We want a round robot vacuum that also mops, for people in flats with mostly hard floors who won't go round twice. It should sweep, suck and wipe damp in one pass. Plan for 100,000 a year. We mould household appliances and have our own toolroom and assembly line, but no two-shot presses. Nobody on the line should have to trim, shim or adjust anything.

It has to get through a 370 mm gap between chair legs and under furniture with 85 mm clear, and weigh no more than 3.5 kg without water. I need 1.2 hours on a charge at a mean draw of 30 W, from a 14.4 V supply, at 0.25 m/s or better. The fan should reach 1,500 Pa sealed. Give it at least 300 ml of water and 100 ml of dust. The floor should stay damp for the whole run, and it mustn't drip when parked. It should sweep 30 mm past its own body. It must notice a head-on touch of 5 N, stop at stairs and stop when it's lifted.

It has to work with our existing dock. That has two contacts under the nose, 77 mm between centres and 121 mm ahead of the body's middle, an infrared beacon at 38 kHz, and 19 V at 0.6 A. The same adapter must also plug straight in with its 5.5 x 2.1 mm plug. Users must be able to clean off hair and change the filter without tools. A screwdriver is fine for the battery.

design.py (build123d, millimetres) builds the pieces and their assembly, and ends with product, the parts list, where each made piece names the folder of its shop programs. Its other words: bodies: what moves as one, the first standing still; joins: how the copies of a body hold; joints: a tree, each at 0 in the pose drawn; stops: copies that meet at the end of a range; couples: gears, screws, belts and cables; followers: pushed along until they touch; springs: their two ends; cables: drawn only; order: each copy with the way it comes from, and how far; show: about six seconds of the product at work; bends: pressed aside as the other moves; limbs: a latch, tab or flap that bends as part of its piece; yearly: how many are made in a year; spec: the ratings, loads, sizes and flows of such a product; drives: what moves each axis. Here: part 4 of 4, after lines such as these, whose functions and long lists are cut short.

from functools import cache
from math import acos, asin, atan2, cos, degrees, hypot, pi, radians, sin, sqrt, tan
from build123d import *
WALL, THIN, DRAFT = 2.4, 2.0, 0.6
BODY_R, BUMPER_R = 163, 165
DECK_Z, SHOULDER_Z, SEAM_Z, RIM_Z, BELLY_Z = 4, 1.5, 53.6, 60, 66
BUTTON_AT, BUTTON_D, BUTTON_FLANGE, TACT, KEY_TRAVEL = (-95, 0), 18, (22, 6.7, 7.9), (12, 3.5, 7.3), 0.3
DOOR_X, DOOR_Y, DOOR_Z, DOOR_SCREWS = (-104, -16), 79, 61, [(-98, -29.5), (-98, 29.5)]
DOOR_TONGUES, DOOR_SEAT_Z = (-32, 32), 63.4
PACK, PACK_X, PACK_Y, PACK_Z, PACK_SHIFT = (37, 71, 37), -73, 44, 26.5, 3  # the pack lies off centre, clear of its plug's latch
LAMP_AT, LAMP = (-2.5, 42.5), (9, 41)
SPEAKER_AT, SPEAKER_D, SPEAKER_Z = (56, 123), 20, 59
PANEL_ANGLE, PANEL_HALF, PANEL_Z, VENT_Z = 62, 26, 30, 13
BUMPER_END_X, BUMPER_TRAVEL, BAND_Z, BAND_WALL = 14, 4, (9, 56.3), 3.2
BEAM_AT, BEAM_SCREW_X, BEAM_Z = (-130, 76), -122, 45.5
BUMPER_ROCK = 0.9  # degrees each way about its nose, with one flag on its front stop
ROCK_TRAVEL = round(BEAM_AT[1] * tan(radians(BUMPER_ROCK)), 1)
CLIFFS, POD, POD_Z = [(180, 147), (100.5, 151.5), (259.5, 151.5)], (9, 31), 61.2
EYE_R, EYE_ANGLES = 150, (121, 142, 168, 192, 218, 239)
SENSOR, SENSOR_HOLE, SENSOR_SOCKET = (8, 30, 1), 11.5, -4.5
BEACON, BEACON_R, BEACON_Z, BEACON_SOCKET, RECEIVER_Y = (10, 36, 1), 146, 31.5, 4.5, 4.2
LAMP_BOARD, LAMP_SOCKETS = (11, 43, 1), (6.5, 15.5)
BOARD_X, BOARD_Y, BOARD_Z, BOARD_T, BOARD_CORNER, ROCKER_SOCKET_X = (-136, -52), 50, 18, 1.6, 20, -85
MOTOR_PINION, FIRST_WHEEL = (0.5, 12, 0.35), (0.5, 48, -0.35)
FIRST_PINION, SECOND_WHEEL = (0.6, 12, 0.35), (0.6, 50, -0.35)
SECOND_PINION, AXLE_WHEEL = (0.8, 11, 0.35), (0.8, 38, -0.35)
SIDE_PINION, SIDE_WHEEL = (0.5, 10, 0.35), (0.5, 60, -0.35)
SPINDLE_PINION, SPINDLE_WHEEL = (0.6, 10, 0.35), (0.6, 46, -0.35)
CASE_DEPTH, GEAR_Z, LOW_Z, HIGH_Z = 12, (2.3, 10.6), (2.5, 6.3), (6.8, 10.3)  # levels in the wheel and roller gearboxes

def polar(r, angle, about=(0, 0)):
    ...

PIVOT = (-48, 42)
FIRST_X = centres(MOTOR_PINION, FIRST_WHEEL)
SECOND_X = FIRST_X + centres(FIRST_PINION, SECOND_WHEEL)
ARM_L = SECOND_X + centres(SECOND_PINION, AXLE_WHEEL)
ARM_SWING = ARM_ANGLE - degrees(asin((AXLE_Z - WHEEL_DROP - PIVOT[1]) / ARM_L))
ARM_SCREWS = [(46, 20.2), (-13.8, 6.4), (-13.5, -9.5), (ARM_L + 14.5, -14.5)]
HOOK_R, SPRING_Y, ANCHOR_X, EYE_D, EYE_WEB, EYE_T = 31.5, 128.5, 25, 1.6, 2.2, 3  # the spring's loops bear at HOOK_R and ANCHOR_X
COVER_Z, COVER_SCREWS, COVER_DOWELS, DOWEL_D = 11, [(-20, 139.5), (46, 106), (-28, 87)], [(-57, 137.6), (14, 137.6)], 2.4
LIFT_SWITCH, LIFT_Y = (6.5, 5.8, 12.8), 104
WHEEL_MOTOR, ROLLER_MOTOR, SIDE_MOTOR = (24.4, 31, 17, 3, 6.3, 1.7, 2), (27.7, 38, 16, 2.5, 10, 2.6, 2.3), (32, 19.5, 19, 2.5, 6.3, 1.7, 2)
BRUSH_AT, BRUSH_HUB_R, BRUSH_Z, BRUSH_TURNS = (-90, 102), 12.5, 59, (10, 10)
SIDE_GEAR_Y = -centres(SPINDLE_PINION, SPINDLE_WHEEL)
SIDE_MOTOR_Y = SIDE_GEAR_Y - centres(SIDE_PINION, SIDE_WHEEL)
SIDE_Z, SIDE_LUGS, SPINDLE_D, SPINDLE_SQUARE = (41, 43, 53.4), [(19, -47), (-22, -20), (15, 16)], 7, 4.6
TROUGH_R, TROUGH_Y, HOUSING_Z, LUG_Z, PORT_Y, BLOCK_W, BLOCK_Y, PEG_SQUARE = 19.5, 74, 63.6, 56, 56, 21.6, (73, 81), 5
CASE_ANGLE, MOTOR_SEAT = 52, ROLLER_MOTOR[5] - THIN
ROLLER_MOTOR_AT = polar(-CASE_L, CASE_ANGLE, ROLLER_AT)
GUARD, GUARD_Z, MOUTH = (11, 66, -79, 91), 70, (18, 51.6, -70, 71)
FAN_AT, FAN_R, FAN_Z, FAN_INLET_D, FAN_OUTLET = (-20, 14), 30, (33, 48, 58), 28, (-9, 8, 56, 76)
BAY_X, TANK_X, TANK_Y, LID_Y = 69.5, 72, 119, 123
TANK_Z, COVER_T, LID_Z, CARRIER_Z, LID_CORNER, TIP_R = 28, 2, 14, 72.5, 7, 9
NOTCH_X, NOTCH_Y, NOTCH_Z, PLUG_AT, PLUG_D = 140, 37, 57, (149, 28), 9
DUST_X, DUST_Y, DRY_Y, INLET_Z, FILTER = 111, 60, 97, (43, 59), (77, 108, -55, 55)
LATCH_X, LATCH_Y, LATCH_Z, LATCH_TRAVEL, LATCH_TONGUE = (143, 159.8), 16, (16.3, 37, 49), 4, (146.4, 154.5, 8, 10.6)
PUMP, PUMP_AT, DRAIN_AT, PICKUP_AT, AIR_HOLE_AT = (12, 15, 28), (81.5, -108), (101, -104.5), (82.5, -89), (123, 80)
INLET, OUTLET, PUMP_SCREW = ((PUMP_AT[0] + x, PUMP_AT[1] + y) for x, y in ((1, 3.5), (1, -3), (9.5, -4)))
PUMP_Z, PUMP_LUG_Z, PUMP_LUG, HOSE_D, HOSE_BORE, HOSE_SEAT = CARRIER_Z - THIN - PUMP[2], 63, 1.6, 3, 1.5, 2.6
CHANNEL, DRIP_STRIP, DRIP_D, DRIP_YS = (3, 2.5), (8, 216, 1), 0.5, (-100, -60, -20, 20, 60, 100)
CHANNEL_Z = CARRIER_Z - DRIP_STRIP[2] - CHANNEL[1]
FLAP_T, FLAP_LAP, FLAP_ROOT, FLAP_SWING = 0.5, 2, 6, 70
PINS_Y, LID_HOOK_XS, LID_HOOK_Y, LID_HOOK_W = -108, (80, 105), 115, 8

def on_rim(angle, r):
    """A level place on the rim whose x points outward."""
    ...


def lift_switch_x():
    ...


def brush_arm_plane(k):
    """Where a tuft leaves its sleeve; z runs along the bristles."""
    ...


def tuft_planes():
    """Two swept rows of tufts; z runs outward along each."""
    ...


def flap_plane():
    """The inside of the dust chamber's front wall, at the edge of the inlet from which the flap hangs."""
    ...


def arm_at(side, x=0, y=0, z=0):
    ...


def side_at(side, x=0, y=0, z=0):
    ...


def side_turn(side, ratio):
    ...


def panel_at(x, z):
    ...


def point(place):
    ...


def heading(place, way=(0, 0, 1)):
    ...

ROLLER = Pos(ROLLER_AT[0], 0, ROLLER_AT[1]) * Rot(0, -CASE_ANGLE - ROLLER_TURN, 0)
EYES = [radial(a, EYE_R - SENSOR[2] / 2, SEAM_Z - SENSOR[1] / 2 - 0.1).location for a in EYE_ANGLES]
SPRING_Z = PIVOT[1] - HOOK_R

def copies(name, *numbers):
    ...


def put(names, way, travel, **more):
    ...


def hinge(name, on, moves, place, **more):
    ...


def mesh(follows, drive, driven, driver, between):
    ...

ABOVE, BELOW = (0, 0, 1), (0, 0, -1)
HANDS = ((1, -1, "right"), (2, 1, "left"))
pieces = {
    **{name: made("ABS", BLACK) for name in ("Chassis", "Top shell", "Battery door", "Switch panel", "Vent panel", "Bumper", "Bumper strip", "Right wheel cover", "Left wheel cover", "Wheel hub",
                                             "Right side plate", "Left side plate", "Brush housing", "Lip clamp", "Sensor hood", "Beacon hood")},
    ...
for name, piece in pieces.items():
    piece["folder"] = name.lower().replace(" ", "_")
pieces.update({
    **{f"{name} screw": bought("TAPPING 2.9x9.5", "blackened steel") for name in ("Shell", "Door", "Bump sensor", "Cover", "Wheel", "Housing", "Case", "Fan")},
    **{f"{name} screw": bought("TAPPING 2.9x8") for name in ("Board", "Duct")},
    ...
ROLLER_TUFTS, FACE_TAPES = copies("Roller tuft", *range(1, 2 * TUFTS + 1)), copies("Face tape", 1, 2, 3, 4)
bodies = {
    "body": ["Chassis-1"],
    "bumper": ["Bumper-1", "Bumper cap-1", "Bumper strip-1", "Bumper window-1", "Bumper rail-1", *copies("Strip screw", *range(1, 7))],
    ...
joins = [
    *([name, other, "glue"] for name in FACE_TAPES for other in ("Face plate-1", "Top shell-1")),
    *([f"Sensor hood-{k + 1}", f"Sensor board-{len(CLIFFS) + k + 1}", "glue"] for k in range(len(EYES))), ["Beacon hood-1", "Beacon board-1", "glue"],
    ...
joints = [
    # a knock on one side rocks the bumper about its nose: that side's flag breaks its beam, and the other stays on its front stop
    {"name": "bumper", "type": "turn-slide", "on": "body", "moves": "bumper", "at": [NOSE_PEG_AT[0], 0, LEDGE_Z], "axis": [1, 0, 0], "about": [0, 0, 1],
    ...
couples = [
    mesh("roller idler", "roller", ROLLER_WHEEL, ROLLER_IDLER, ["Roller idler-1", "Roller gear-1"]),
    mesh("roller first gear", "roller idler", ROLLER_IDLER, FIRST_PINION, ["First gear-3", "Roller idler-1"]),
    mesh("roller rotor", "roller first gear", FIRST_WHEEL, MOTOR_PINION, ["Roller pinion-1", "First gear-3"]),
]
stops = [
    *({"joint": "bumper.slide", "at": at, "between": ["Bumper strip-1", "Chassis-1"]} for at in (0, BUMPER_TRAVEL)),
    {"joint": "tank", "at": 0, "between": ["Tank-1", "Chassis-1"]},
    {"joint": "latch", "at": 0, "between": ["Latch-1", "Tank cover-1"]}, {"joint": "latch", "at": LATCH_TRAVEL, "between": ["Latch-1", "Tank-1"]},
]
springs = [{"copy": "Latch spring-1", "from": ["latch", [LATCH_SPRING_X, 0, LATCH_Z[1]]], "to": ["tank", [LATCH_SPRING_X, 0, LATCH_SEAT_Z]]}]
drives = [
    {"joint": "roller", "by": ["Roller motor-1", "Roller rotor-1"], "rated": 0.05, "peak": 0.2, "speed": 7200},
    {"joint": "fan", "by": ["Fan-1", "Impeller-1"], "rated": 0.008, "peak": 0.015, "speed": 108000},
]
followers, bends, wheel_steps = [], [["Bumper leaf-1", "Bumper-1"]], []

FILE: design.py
for n, s, hand in HANDS:
    arm, lid, cover, case, plate = (f"{hand.capitalize()} {name}-1" for name in ("wheel arm", "arm lid", "wheel cover", "side case", "side plate"))
    one = lambda name: f"{name}-{n}"
    some = lambda name, count: copies(name, *range(count * (n - 1) + 1, count * n + 1))
    outward, inward, side_pin, spindle_pin = (0, s, 0), (0, -s, 0), f"Gear pin-{6 + n}", f"Gear pin-{8 + n}"
    bodies.update({
        f"{hand} arm": [arm, lid, one("Wheel motor"), *some("Wheel motor screw", 2), *some("Lid screw", len(ARM_SCREWS)), *some("Gear pin", 2), *some("Bearing outer ring", 2)],
        f"{hand} wheel": [one("Axle gear"), one("Wheel hub"), one("Tyre"), one("Wheel screw"), *some("Bearing inner ring", 2)],
        f"{hand} second gear": [one("Second gear")],
        f"{hand} first gear": [one("First gear")],
        f"{hand} wheel rotor": [one("Wheel rotor"), one("Motor pinion")],
        f"{hand} lift button": [one("Lift button")],
        f"{hand} brush": [one("Side spindle"), one("Brush hub"), *some("Side tuft", 3)],
        f"{hand} side gear": [one("Side gear")],
        f"{hand} side rotor": [one("Side rotor"), one("Side pinion")],
    })
    joins += [
        *([name, arm, "press"] for name in some("Gear pin", 2) + some("Bearing outer ring", 2)), *([name, one("Axle gear"), "press"] for name in some("Bearing inner ring", 2)),
        [one("Motor pinion"), one("Wheel rotor"), "press"], [one("Tyre"), one("Wheel hub"), "press"], [one("Lift switch"), cover, "snap"],
        [one("Side pinion"), one("Side rotor"), "press"], [side_pin, case, "press"], [spindle_pin, plate, "press"],
        [one("Brush hub"), one("Side spindle"), "snap"], *([name, one("Brush hub"), "press"] for name in some("Side tuft", 3)),
    ]
    about_y = lambda x, z=0: Location(arm_at(s, x, 0, z).position, (-90, 0, 0))
    joints += [
        hinge(f"{hand} suspension", "body", f"{hand} arm", about_y(0), range=[0, ARM_SWING]),
        hinge(f"{hand} wheel", f"{hand} arm", f"{hand} wheel", about_y(ARM_L)),
        hinge(f"{hand} second gear", f"{hand} arm", f"{hand} second gear", about_y(SECOND_X, LOW_Z[1])),
        hinge(f"{hand} first gear", f"{hand} arm", f"{hand} first gear", about_y(FIRST_X, LOW_Z[1])),
        hinge(f"{hand} wheel rotor", f"{hand} arm", f"{hand} wheel rotor", about_y(0)),
        {"name": f"{hand} lift switch", "type": "slide", "on": "body", "moves": f"{hand} lift button", "at": [lift_switch_x(), s * LIFT_Y, COVER_Z + 9], "axis": [-1, 0, 0], "range": [0, 0.8]},
        hinge(f"{hand} brush", "body", f"{hand} brush", side_at(s, z=SIDE_Z[2])),
        hinge(f"{hand} side gear", "body", f"{hand} side gear", side_at(s, 0, SIDE_GEAR_Y, SIDE_Z[1] + 4)),
        hinge(f"{hand} side rotor", "body", f"{hand} side rotor", side_at(s, 0, SIDE_MOTOR_Y, SIDE_Z[0])),
    ]
    couples += [
        mesh(f"{hand} second gear", f"{hand} wheel", AXLE_WHEEL, SECOND_PINION, [one("Second gear"), one("Axle gear")]),
        mesh(f"{hand} first gear", f"{hand} second gear", SECOND_WHEEL, FIRST_PINION, [one("First gear"), one("Second gear")]),
        mesh(f"{hand} wheel rotor", f"{hand} first gear", FIRST_WHEEL, MOTOR_PINION, [one("Motor pinion"), one("First gear")]),
        mesh(f"{hand} side gear", f"{hand} brush", SPINDLE_WHEEL, SPINDLE_PINION, [one("Side gear"), one("Side spindle")]),
        mesh(f"{hand} side rotor", f"{hand} side gear", SIDE_WHEEL, SIDE_PINION, [one("Side pinion"), one("Side gear")]),
    ]
    stops += [{"joint": f"{hand} suspension", "at": at, "between": [arm, cover]} for at in (0, ARM_SWING)]
    springs.append({"copy": one("Wheel spring"), "from": [f"{hand} arm", [PIVOT[0], s * SPRING_Y, SPRING_Z]], "to": ["body", [ANCHOR_X, s * SPRING_Y, SPRING_Z]]})
    followers.append({"joint": f"{hand} lift switch", "between": [one("Lift button"), arm], "toward": 1})
    bends += [[name, one("Tyre")] for name in some("Side tuft", 3)]
    drives += [
        {"joint": f"{hand} wheel", "by": [one("Wheel motor"), one("Wheel rotor")], "rated": 0.12, "peak": 0.4, "speed": 500},
        {"joint": f"{hand} brush", "by": [one("Side motor"), one("Side rotor")], "rated": 0.035, "peak": 0.13, "speed": 1020},
    ]
    outer, inner = some("Bearing outer ring", 2), some("Bearing inner ring", 2)
    wheel_steps += [
        {"group": f"{hand} wheel", "steps": [{"put": [one("Wheel hub")]}, put(one("Tyre"), outward, 25)]},
        {"group": f"{hand} arm", "steps": [
            {"put": [arm]}, put([outer[0], inner[0]], inward, 12), put([outer[1], inner[1]], outward, 20), put(some("Gear pin", 2), outward, 16),
            put([one("Wheel motor"), one("Wheel rotor")], inward, 35), put(some("Wheel motor screw", 2), outward, 18), put(one("Motor pinion"), outward, 14),
            put(one("Axle gear"), outward, 32), put(one("First gear"), outward, 14), put(one("Second gear"), outward, 14), put(lid, outward, 6), put(some("Lid screw", len(ARM_SCREWS)), outward, 10),
            put(f"@{hand} wheel", inward, 20), put(one("Wheel screw"), inward, 14)]},
        {"group": f"{hand} wheel cover", "steps": [{"put": [cover]}, put([one("Lift switch"), one("Lift button")], ABOVE, 35)]},
        put(f"@{hand} arm", BELOW, 90), put(f"@{hand} wheel cover", BELOW, 45), put(some("Cover screw", 3), BELOW, 45), put(one("Wheel spring"), BELOW, 12),
        {"group": f"{hand} side motor", "steps": [{"put": [one("Side motor"), one("Side rotor")]}, put(one("Side pinion"), ABOVE, 8), put(plate, ABOVE, 10), put(some("Motor screw", 2), ABOVE, 8),
                                                  put(spindle_pin, ABOVE, 14)]},
        {"group": f"{hand} side drive", "steps": [{"put": [case]}, put(side_pin, BELOW, 14), put(one("Side spindle"), BELOW, 24), put(one("Side gear"), BELOW, 12), put(f"@{hand} side motor", BELOW, 10)]},
        put(f"@{hand} side drive", BELOW, 55), put(some("Side case screw", 3), BELOW, 35),
        {"group": f"{hand} brush", "steps": [{"put": [one("Brush hub")]}, *(put(name, heading(side_at(s) * side_turn(s, 1) * brush_arm_plane(k).location), 10) for k, name in enumerate(some("Side tuft", 3)))]},
    ]

RIGHT, LEFT, FRONT, REAR = (0, -1, 0), (0, 1, 0), (-1, 0, 0), (1, 0, 0)
order = [
    {"put": ["Chassis-1"]},
    put(copies("Charging pad", 1, 2), ABOVE, 12), put(copies("Lamp lens", 1, 2), ABOVE, 6), put(copies("Lamp board", 1, 2), BELOW, 45), put(copies("Cliff lens", 1, 2, 3), ABOVE, 8),
    put(copies("Sensor board", *range(1, 10)), BELOW, 40), put(copies("Sensor screw", *range(1, 7)), BELOW, 42), put("Speaker-1", BELOW, 45),
    *(put(f"Sensor hood-{k + 1}", heading(place), 20) for k, place in enumerate(EYES)), put("Beacon board-1", BELOW, 30), put("Beacon hood-1", FRONT, 20),
    put(copies("Bump sensor", 1, 2), BELOW, 38), put(copies("Bump sensor screw", 1, 2), BELOW, 38),
    {"group": "caster", "steps": [{"put": ["Caster fork-1"]}, put("Caster stem-1", BELOW, 10), put("Caster roller-1", ABOVE, 25), put("Caster pin-1", RIGHT, 36), put("Caster clip-1", BELOW, 6)]},
    put("Brush housing-1", BELOW, 50), put(copies("Housing screw", 1, 2, 3, 4), BELOW, 48),
    {"group": "roller case lid", "steps": [{"put": ["Roller case lid-1"]}, put("Roller bush-1", LEFT, 8)]},
    {"group": "roller drive", "steps": [
        {"put": ["Roller case-1"]}, put(copies("Gear pin", 5, 6), RIGHT, 14), put(["Roller motor-1", "Roller rotor-1"], LEFT, 12), put(copies("Motor screw", 5, 6), RIGHT, 18), put("Roller pinion-1", RIGHT, 14),
        put(["Roller bearing outer ring-1", "Roller bearing inner ring-1"], RIGHT, 14), put("Roller gear-1", RIGHT, 14), put("First gear-3", RIGHT, 14), put("Roller idler-1", RIGHT, 10),
        put("@roller case lid", RIGHT, 8), put(copies("Lid screw", 9, 10, 11), RIGHT, 10)]},
    put("@roller drive", BELOW, 60), put(copies("Case screw", 1, 2), BELOW, 58),
    *wheel_steps,
    put(["Fan-1", "Impeller-1"], BELOW, 55), put(copies("Fan screw", 1, 2, 3), BELOW, 52), put("Fan gasket-1", BELOW, 32),
    {"group": "duct", "steps": [{"put": ["Duct-1"]}, put("Duct lid-1", BELOW, 6)]},
    put("@duct", BELOW, 30), put(copies("Duct screw", 1, 2, 3), BELOW, 32), put("Pump pins-1", BELOW, 30),
    {"group": "main board", "steps": [{"put": ["Main board-1"]}, put(["Start switch-1", "Start stem-1"], BELOW, 6), put("Start button-1", BELOW, 6)]},
    put("@main board", BELOW, 16), put(copies("Board screw", 1, 2, 3, 4), BELOW, 20),
    # the hose slides in the cover's collar: it is drawn out and pushed on the pump's nozzle before the cover is seated and welded
    {"group": "tank cover", "steps": [{"put": ["Tank cover-1"]}, put("Inlet hose-1", BELOW, 48)]},
    {"group": "tank", "steps": [
        {"put": ["Tank-1"]}, {"put": ["Dust flap-1"], "path": [[3, 0, 0], [0, 0, -40]]}, put("Drip strip-1", ABOVE, 4),
        put("Pump-1", BELOW, 46), put("Pump screw-1", BELOW, 44), put("Outlet hose-1", BELOW, 45), put("Pump contacts-1", BELOW, 10),
        put("Latch spring-1", BELOW, 36), put("Latch-1", BELOW, 26), put("@tank cover", BELOW, 48), put(["Vent membrane-1", "Filter gasket-1"], BELOW, 4),
        put("Filter frame-1", BELOW, 20), put("Filter foam-1", BELOW, 20), put("HEPA filter-1", BELOW, 14), put("Tank lid-1", BELOW, 22), put("Fill plug-1", ABOVE, 24), put(copies("Hook tape", 1, 2), ABOVE, 4)]},
    put("Bay gasket-1", REAR, 100), put("@tank", REAR, 100),
    {"group": "switch panel", "steps": [{"put": ["Switch panel-1"]}, put(["Power switch-1", "Rocker-1"], heading(panel_at(0, 0)), 22), put("DC jack-1", heading(panel_at(0, 0)), 22)]},
    put("@switch panel", BELOW, 28), put("Vent panel-1", BELOW, 45),  # every lead is plugged in while the body is still open
    {"group": "top", "steps": [{"put": ["Top shell-1"]}, put("Bumper leaf-1", ABOVE, 45), put(copies("Leaf screw", 1, 2), ABOVE, 50), put(FACE_TAPES, BELOW, 6), put("Face plate-1", BELOW, 6)]},
    put("@top", BELOW, 55), put(copies("Shell screw", *range(1, 7)), ABOVE, 60),
    {"group": "bumper", "steps": [{"put": ["Bumper-1"]}, put("Bumper cap-1", BELOW, 6), put("Bumper window-1", FRONT, 40), put("Bumper rail-1", FRONT, 40)]},
    put("@bumper", BELOW, 60), put("Bumper strip-1", ABOVE, 25), put(copies("Strip screw", *range(1, 7)), ABOVE, 18),
    put("Battery pack-1", ABOVE, 45), put("Battery door-1", (-0.9, 0, 0.45), 12, turn={"at": [DOOR_X[1], 0, DOOR_SEAT_Z], "axis": [0, 1, 0], "angle": 20}), put(copies("Door screw", 1, 2), ABOVE, 16),
    {"group": "roller", "steps": [
        {"put": ["Roller core-1"]}, *(put(name, heading(ROLLER * plane.location), 6) for name, plane in zip(ROLLER_TUFTS, tuft_planes())),
        *(put(f"Roller blade-{k + 1}", heading(ROLLER * Rot(0, 180 * k, 0)), 8) for k in range(2)),
        put("Roller drive cap-1", RIGHT, 10), put("Roller end cap-1", LEFT, 10), put("Roller pin-1", LEFT, 10), put("Roller block-1", LEFT, 10)]},
    {"put": ["@roller"], "path": [[0, 5.8, 0], [0, 0, 40]]},
    {"group": "guard", "steps": [{"put": ["Guard-1"]}, put("Lip-1", BELOW, 22), put("Lip clamp-1", BELOW, 16), put(copies("Lip screw", 1, 2, 3, 4), ABOVE, 12)]},
    {"put": ["@guard"], "turn": {"at": [GUARD[0], 0, HOUSING_Z], "axis": [0, -1, 0], "angle": 16}, "path": [[1.05, 0, 0.45], [0, 0, 25]]},
    put("@caster", ABOVE, 40), put("@right brush", ABOVE, 12), put("@left brush", ABOVE, 12),
    {"group": "pad", "steps": [{"put": ["Pad backing-1"]}, put("Pad pile-1", ABOVE, 4)]},
    put("@pad", ABOVE, 10),
]


def lead(d, finishes, *corners, on="body", end_on=None):
    """Cores side by side from the first point to the last, rounding each corner between them; leads that share a plug start from its middle."""
    points = [Vector(c) for c in corners]
    ways = [(b - a).normalized() for a, b in zip(points, points[1:])]
    side = (ways[0].cross(Vector(0, 0, 1)) if abs(ways[0].Z) < 0.9 else Vector(1, 0, 0)).normalized()
    through = [(points[0], ways[0], side)]
    for corner, before, after in zip(points[1:], ways, ways[1:]):
        angle = before.get_angle(after)
        back = (3 + len(finishes) / 2) * d * tan(radians(angle) / 2)
        through.append((corner - before * back, before, side))
        side = side.rotate(Axis((0, 0, 0), before.cross(after)), angle)
        through.append((corner + after * back, after, side))
    through.append((points[-1], ways[-1], side))
    through = [t for t, u in zip(through, through[1:]) if (u[0] - t[0]).length > 0.5] + through[-1:]
    owners = [on] * (len(through) - 1) + [end_on or on]
    return [{"d": d, "finish": finish, "through": [[body, [round(v, 2) for v in p + side * d * (k - (len(finishes) - 1) / 2)], [round(v, 3) for v in way]] for body, (p, way, side) in zip(owners, through)]}
            for k, finish in enumerate(finishes)]


# Sockets on the main board, as (x, y) of their mouths
SOCKETS = {
    "battery": (PACK_X, 4 - PACK_Y), "rocker": (ROCKER_SOCKET_X, -BOARD_Y), "jack": (-95, -BOARD_Y), "speaker": (-86, BOARD_Y), "dock": (BOARD_X[0], -22), "nose": (BOARD_X[0], 0),
    "roller": (BOARD_X[1], -35), "pump": (BOARD_X[1], -22), "lamps": (BOARD_X[1], -13), "fan": (BOARD_X[1], 35), "right brush": (-103, -BOARD_Y), "left brush": (-102, BOARD_Y),
    **{f"{hand} {name}": (x, s * y) for _, s, hand in HANDS for name, x, y in (("wheel", -65, BOARD_Y), ("sensors", BOARD_X[0] + BOARD_CORNER / 2, BOARD_Y - BOARD_CORNER / 2))},
}
PLUG_Z, RUN_Z, EYE_Z = BOARD_Z - BOARD_T - 2.4, 7.7, SEAM_Z - SENSOR[1] / 2 + SENSOR_SOCKET
FEED_Y, LINK_Y = (LAMP_AT[1] - y for y in LAMP_SOCKETS)
RED, DARK = ["red plastic"], ["black plastic"]
POWER, SIGNAL = RED + DARK, ["blue plastic", "yellow plastic"]
SENSE = POWER + SIGNAL


def socket(name):
    """Where the wires leave a plug, 3 mm inside the socket's mouth."""
    x, y = SOCKETS[name]
    dx = -1 if x == BOARD_X[1] else 1 if x < BOARD_X[0] + BOARD_CORNER else 0
    dy = 0 if x in BOARD_X else -y / abs(y)
    return x + 3 * dx / hypot(dx, dy), y + 3 * dy / hypot(dx, dy), PLUG_Z


# Supply rails and what hangs on them
#   BAT   pack, 14.4 V (12 to 16.8), 5 A fuse: Micro-Fit lead with thermistor -> main board -> rocker lead -> VM. All else hangs on VM, so the rocker cuts every drive.
#   VIN   19 V 0.6 A from the DC jack or the two charging pads, through diodes to the charger only: a BQ24610 on the pack's side of the rocker,
#         which holds 0.55 A and 16.8 V, reads the thermistor and times out after 9 h without the controller
#   VM    14.4 V, 2 A mean, 4 A peak: wheel motors (DRV8871 bridges, 0.9 A stalled), fan (1.4 A, own driver),
#         side motors (0.4 A) and roller motor (2 A) on low-side MOSFETs, each with a shunt by which the controller stops a jammed brush
#   +5V   step-down converter, 1 A: pump (MOSFET, spring pins), lamps (MOSFET), amplifier and speaker
#   +3V3  regulator, 0.5 A: controller, gyroscope, radio, encoders and lift switches (wheel leads), cliff, obstacle and bump sensors (sensor leads),
#         front cliff sensor and the two receivers for the dock's beacon and the remote (nose leads)
leads = [
    # plus, thermistor and minus lie along the pack's corners, so that it lifts out before it is unplugged
    *(lead(d, finish, (PACK_X + out, PACK[1] / 2 - 8, z), (PACK_X + out, 4 - PACK_Y, z), (PACK_X + pin, SOCKETS["battery"][1] + 1, 47), (PACK_X + pin, SOCKETS["battery"][1] + 1, BOARD_Z + 1))
      for d, finish, out, z, pin in ((1.6, RED, -16.4, 61.4, -3), (1, SIGNAL[1:], 14.2, 62.7, 0), (1.6, DARK, 16.4, 61.4, 3))),
    lead(1.6, RED + RED, socket("rocker"), (ROCKER_SOCKET_X, -72, PLUG_Z), (-78, -100, RUN_Z), (-62, -116, RUN_Z), (46, -116, RUN_Z), (46, -120, 42), (66, -126, 42)),
    lead(1.2, POWER, socket("jack"), (SOCKETS["jack"][0], -72, PLUG_Z), (-84, -102, RUN_Z), (-65, -120.5, RUN_Z), (39, -120.5, RUN_Z), (39, -129, 44.5), (53.5, -132, 44.5)),
    lead(1, SIGNAL, socket("speaker"), (-86, 72, PLUG_Z), (-80, 100, RUN_Z), (-62, 118, RUN_Z), (37, 121.5, RUN_Z), (37, 123, 48), (*SPEAKER_AT, 48), (*SPEAKER_AT, SPEAKER_Z - 4.5)),
    lead(1.5, POWER, socket("roller"), (-30, -35, PLUG_Z), (-14, -33, 18), (ROLLER_MOTOR_AT[0] - 3, MOTOR_SEAT - 36.5, ROLLER_MOTOR_AT[1])),
    lead(1.2, POWER + SIGNAL, socket("fan"), (-44, 35, PLUG_Z), (-45, 41, 53), (*polar(15, 133, FAN_AT), 53)),
    lead(1, POWER, socket("pump"), (-36, -22, PLUG_Z), (-20, -26, 9), (34, -28, 9), (52, -100, 9), (54, PINS_Y, TANK_Z + 3), (BAY_X - 3.2, PINS_Y, TANK_Z + 3)),
    lead(0.9, POWER, socket("lamps"), (-45, -13, PLUG_Z), (-45, -34, 54), (LAMP_AT[0], -FEED_Y, 54), (LAMP_AT[0], -FEED_Y, BELLY_Z - WALL - 3)),
    lead(0.9, POWER, (LAMP_AT[0], -LINK_Y, BELLY_Z - WALL - 3), (LAMP_AT[0], -LINK_Y, 54), (7, -21, 54), (7, 21, 54), (LAMP_AT[0], LINK_Y, 54), (LAMP_AT[0], LINK_Y, BELLY_Z - WALL - 3)),
    lead(0.7, SENSE, socket("nose"), (-140, 0, PLUG_Z), (-140, -SENSOR_SOCKET, 36), (-CLIFFS[0][1], -SENSOR_SOCKET, 44), (-CLIFFS[0][1], -SENSOR_SOCKET, SEAM_Z - SENSOR[2])),
    lead(0.7, SENSE, socket("nose"), (-138.5, 0, PLUG_Z), (-137, -BEACON_SOCKET, BEACON_Z), (BEACON[2] / 2 - BEACON_R, -BEACON_SOCKET, BEACON_Z)),
    lead(1.3, RED, socket("dock"), (-143, SOCKETS["dock"][1], PLUG_Z), (-139, -28.2, 40), (-121, -28.2, 44), (-121, -28.2, 56.6)),
    lead(1.3, DARK, socket("dock"), (-143, SOCKETS["dock"][1], PLUG_Z), (-138, -22, 29), (-134, -16, 38), (-134, 28.2, 38), (-121, 28.2, 44), (-121, 28.2, 56.6)),
    lead(0.8, POWER, (TANK_X + 2.9, PINS_Y, TANK_Z + 3), (78.5, PINS_Y, TANK_Z + 3), (77.5, PINS_Y, PUMP_Z), on="tank"),
]
for _, s, hand in HANDS:
    plug, hole = point(arm_at(s, 0, -WHEEL_MOTOR[0] / 2 - 2.8, -WHEEL_MOTOR[1] - 3.5)), lift_switch_x() + LIFT_SWITCH[0] + 9
    fan_out = [socket(f"{hand} sensors"), (-133, s * 47, PLUG_Z)]
    eye = lambda angle, r: (*polar(r, s * angle), EYE_Z)
    cliff = point(on_rim(s * CLIFFS[1][0], CLIFFS[1][1]) * Pos(0, SENSOR_SOCKET))[:2]
    round_the_rim = [*fan_out, (-122, s * 78, PLUG_Z)]
    leads += [
        lead(0.9, SENSE + ["white plastic"], socket(f"{hand} wheel"), (-65, s * 74, PLUG_Z), (-34, plug[1], 12.5), plug, end_on=f"{hand} arm"),
        lead(0.9, SIGNAL, socket(f"{hand} wheel"), (-65, s * 60, PLUG_Z), (-56, s * 72, RUN_Z), (hole, s * 88, RUN_Z), (hole, s * LIFT_Y, RUN_Z), (hole, s * LIFT_Y, COVER_Z + 8.5), (hole - 6, s * LIFT_Y, COVER_Z + 8.5)),
        lead(1, POWER, socket(f"{hand} brush"), (-100, s * (BRUSH_AT[1] + SIDE_MOTOR_Y), 13), (-100, s * (BRUSH_AT[1] + SIDE_MOTOR_Y), SIDE_Z[0] - SIDE_MOTOR[1] - 2)),
        lead(0.7, SENSE, *fan_out, (-133, s * 33, EYE_Z), eye(EYE_ANGLES[2], EYE_R - 0.5)),
        lead(0.7, SENSE, *fan_out, (-122, s * 72, PLUG_Z), eye(EYE_ANGLES[1], EYE_R - 12), eye(EYE_ANGLES[1], EYE_R - 0.5)),
        lead(0.7, SENSE[:3], *fan_out, (BEAM_AT[0], s * BEAM_AT[1], 24), (BEAM_AT[0], s * BEAM_AT[1], BEAM_Z - THIN)),
        lead(0.7, SENSE, *round_the_rim, (-92, s * 108, PLUG_Z), eye(EYE_ANGLES[0], EYE_R - 9), eye(EYE_ANGLES[0], EYE_R - 0.5)),
        lead(0.7, SENSE, *round_the_rim, (-86, s * 127, PLUG_Z), (-68, s * 141, PLUG_Z), (*cliff, 18), (*cliff, SEAM_Z - SENSOR[2])),
    ]
cables = [core for cores in leads for core in cores]

product = {
    "name": "Robot vacuum with mop tank",
    "yearly": 100000,
    "pieces": pieces,
    "bodies": bodies,
    "joins": joins,
    "joints": joints,
    "stops": stops,
    "couples": couples,
    "followers": followers,
    "bends": bends,
    "limbs": [{"name": "flap", "of": "Dust flap-1", "box": [[TANK_X, -PORT_Y - 2, INLET_Z[0]], [TANK_X + 5, PORT_Y + 2, INLET_Z[1] + FLAP_LAP + 1]],
               "at": [round(flap_plane().origin.X + FLAP_T, 2), 0, INLET_Z[0]], "axis": [0, 1, 0], "range": [0, FLAP_SWING]}],
    "springs": springs,
    "drives": drives,
    "cables": cables,
    "order": order,
    "show": [
        {"move": {"start": KEY_TRAVEL}, "seconds": 0.1},
        {"move": {"start": 0}, "seconds": 0.1},
        {"move": {"right wheel": 900, "left wheel": 900, "right brush": -1080, "left brush": 1080, "roller": -2160, "fan": 7200, "flap": FLAP_SWING, "caster roll": -2000}, "seconds": 2, "steady": True},
        {"move": {"bumper.slide": BUMPER_TRAVEL, "right suspension": ARM_SWING, "left suspension": ARM_SWING, "right brush": -1440, "left brush": 1440, "roller": -2880, "fan": 9600}, "seconds": 0.7},
        {"move": {"bumper.slide": ROCK_TRAVEL, "bumper.turn": BUMPER_ROCK, "right brush": -1620, "left brush": 1620, "roller": -3240, "fan": 10800}, "seconds": 0.4},
        {"move": {"bumper.slide": 0, "bumper.turn": 0, "right wheel": 540, "left wheel": 1260, "caster swivel": 90, "right brush": -2160, "left brush": 2160, "roller": -4320, "fan": 14400},
         "seconds": 1.2, "steady": True},
        {"move": {"right suspension": 0, "left suspension": 0, "caster swivel": 0, "flap": 0, "latch": LATCH_TRAVEL}, "seconds": 0.6},
        {"move": {"tank": 70}, "seconds": 0.8},
        {"move": {"tank": 0}, "seconds": 0.7},
        {"move": {"latch": 0}, "seconds": 0.2},
    ],
    "spec": {"size": [2 * BUMPER_R, 2 * BUMPER_R, None], "grams": 3000, "volts": 14.4, "watts": 30, "run_hours": 1.2,
             "flows": [{"of": "air", "in": [MOUTH[1] + 10, 0, sum(INLET_Z) / 2], "out": [*polar(BODY_R - 5, PANEL_ANGLE), 23], "open": {"flap": FLAP_SWING}, "bore": 4},
                       {"of": "water", "in": [DUST_X, -DUST_Y - 20, NOTCH_Z], "out": [*INLET, PUMP_Z - 6], "bore": 1},
                       {"of": "water", "in": [*OUTLET, PUMP_Z - 6], "out": [DRAIN_AT[0], DRIP_YS[-1], CHANNEL_Z + CHANNEL[1] / 2], "bore": 1}]},
}
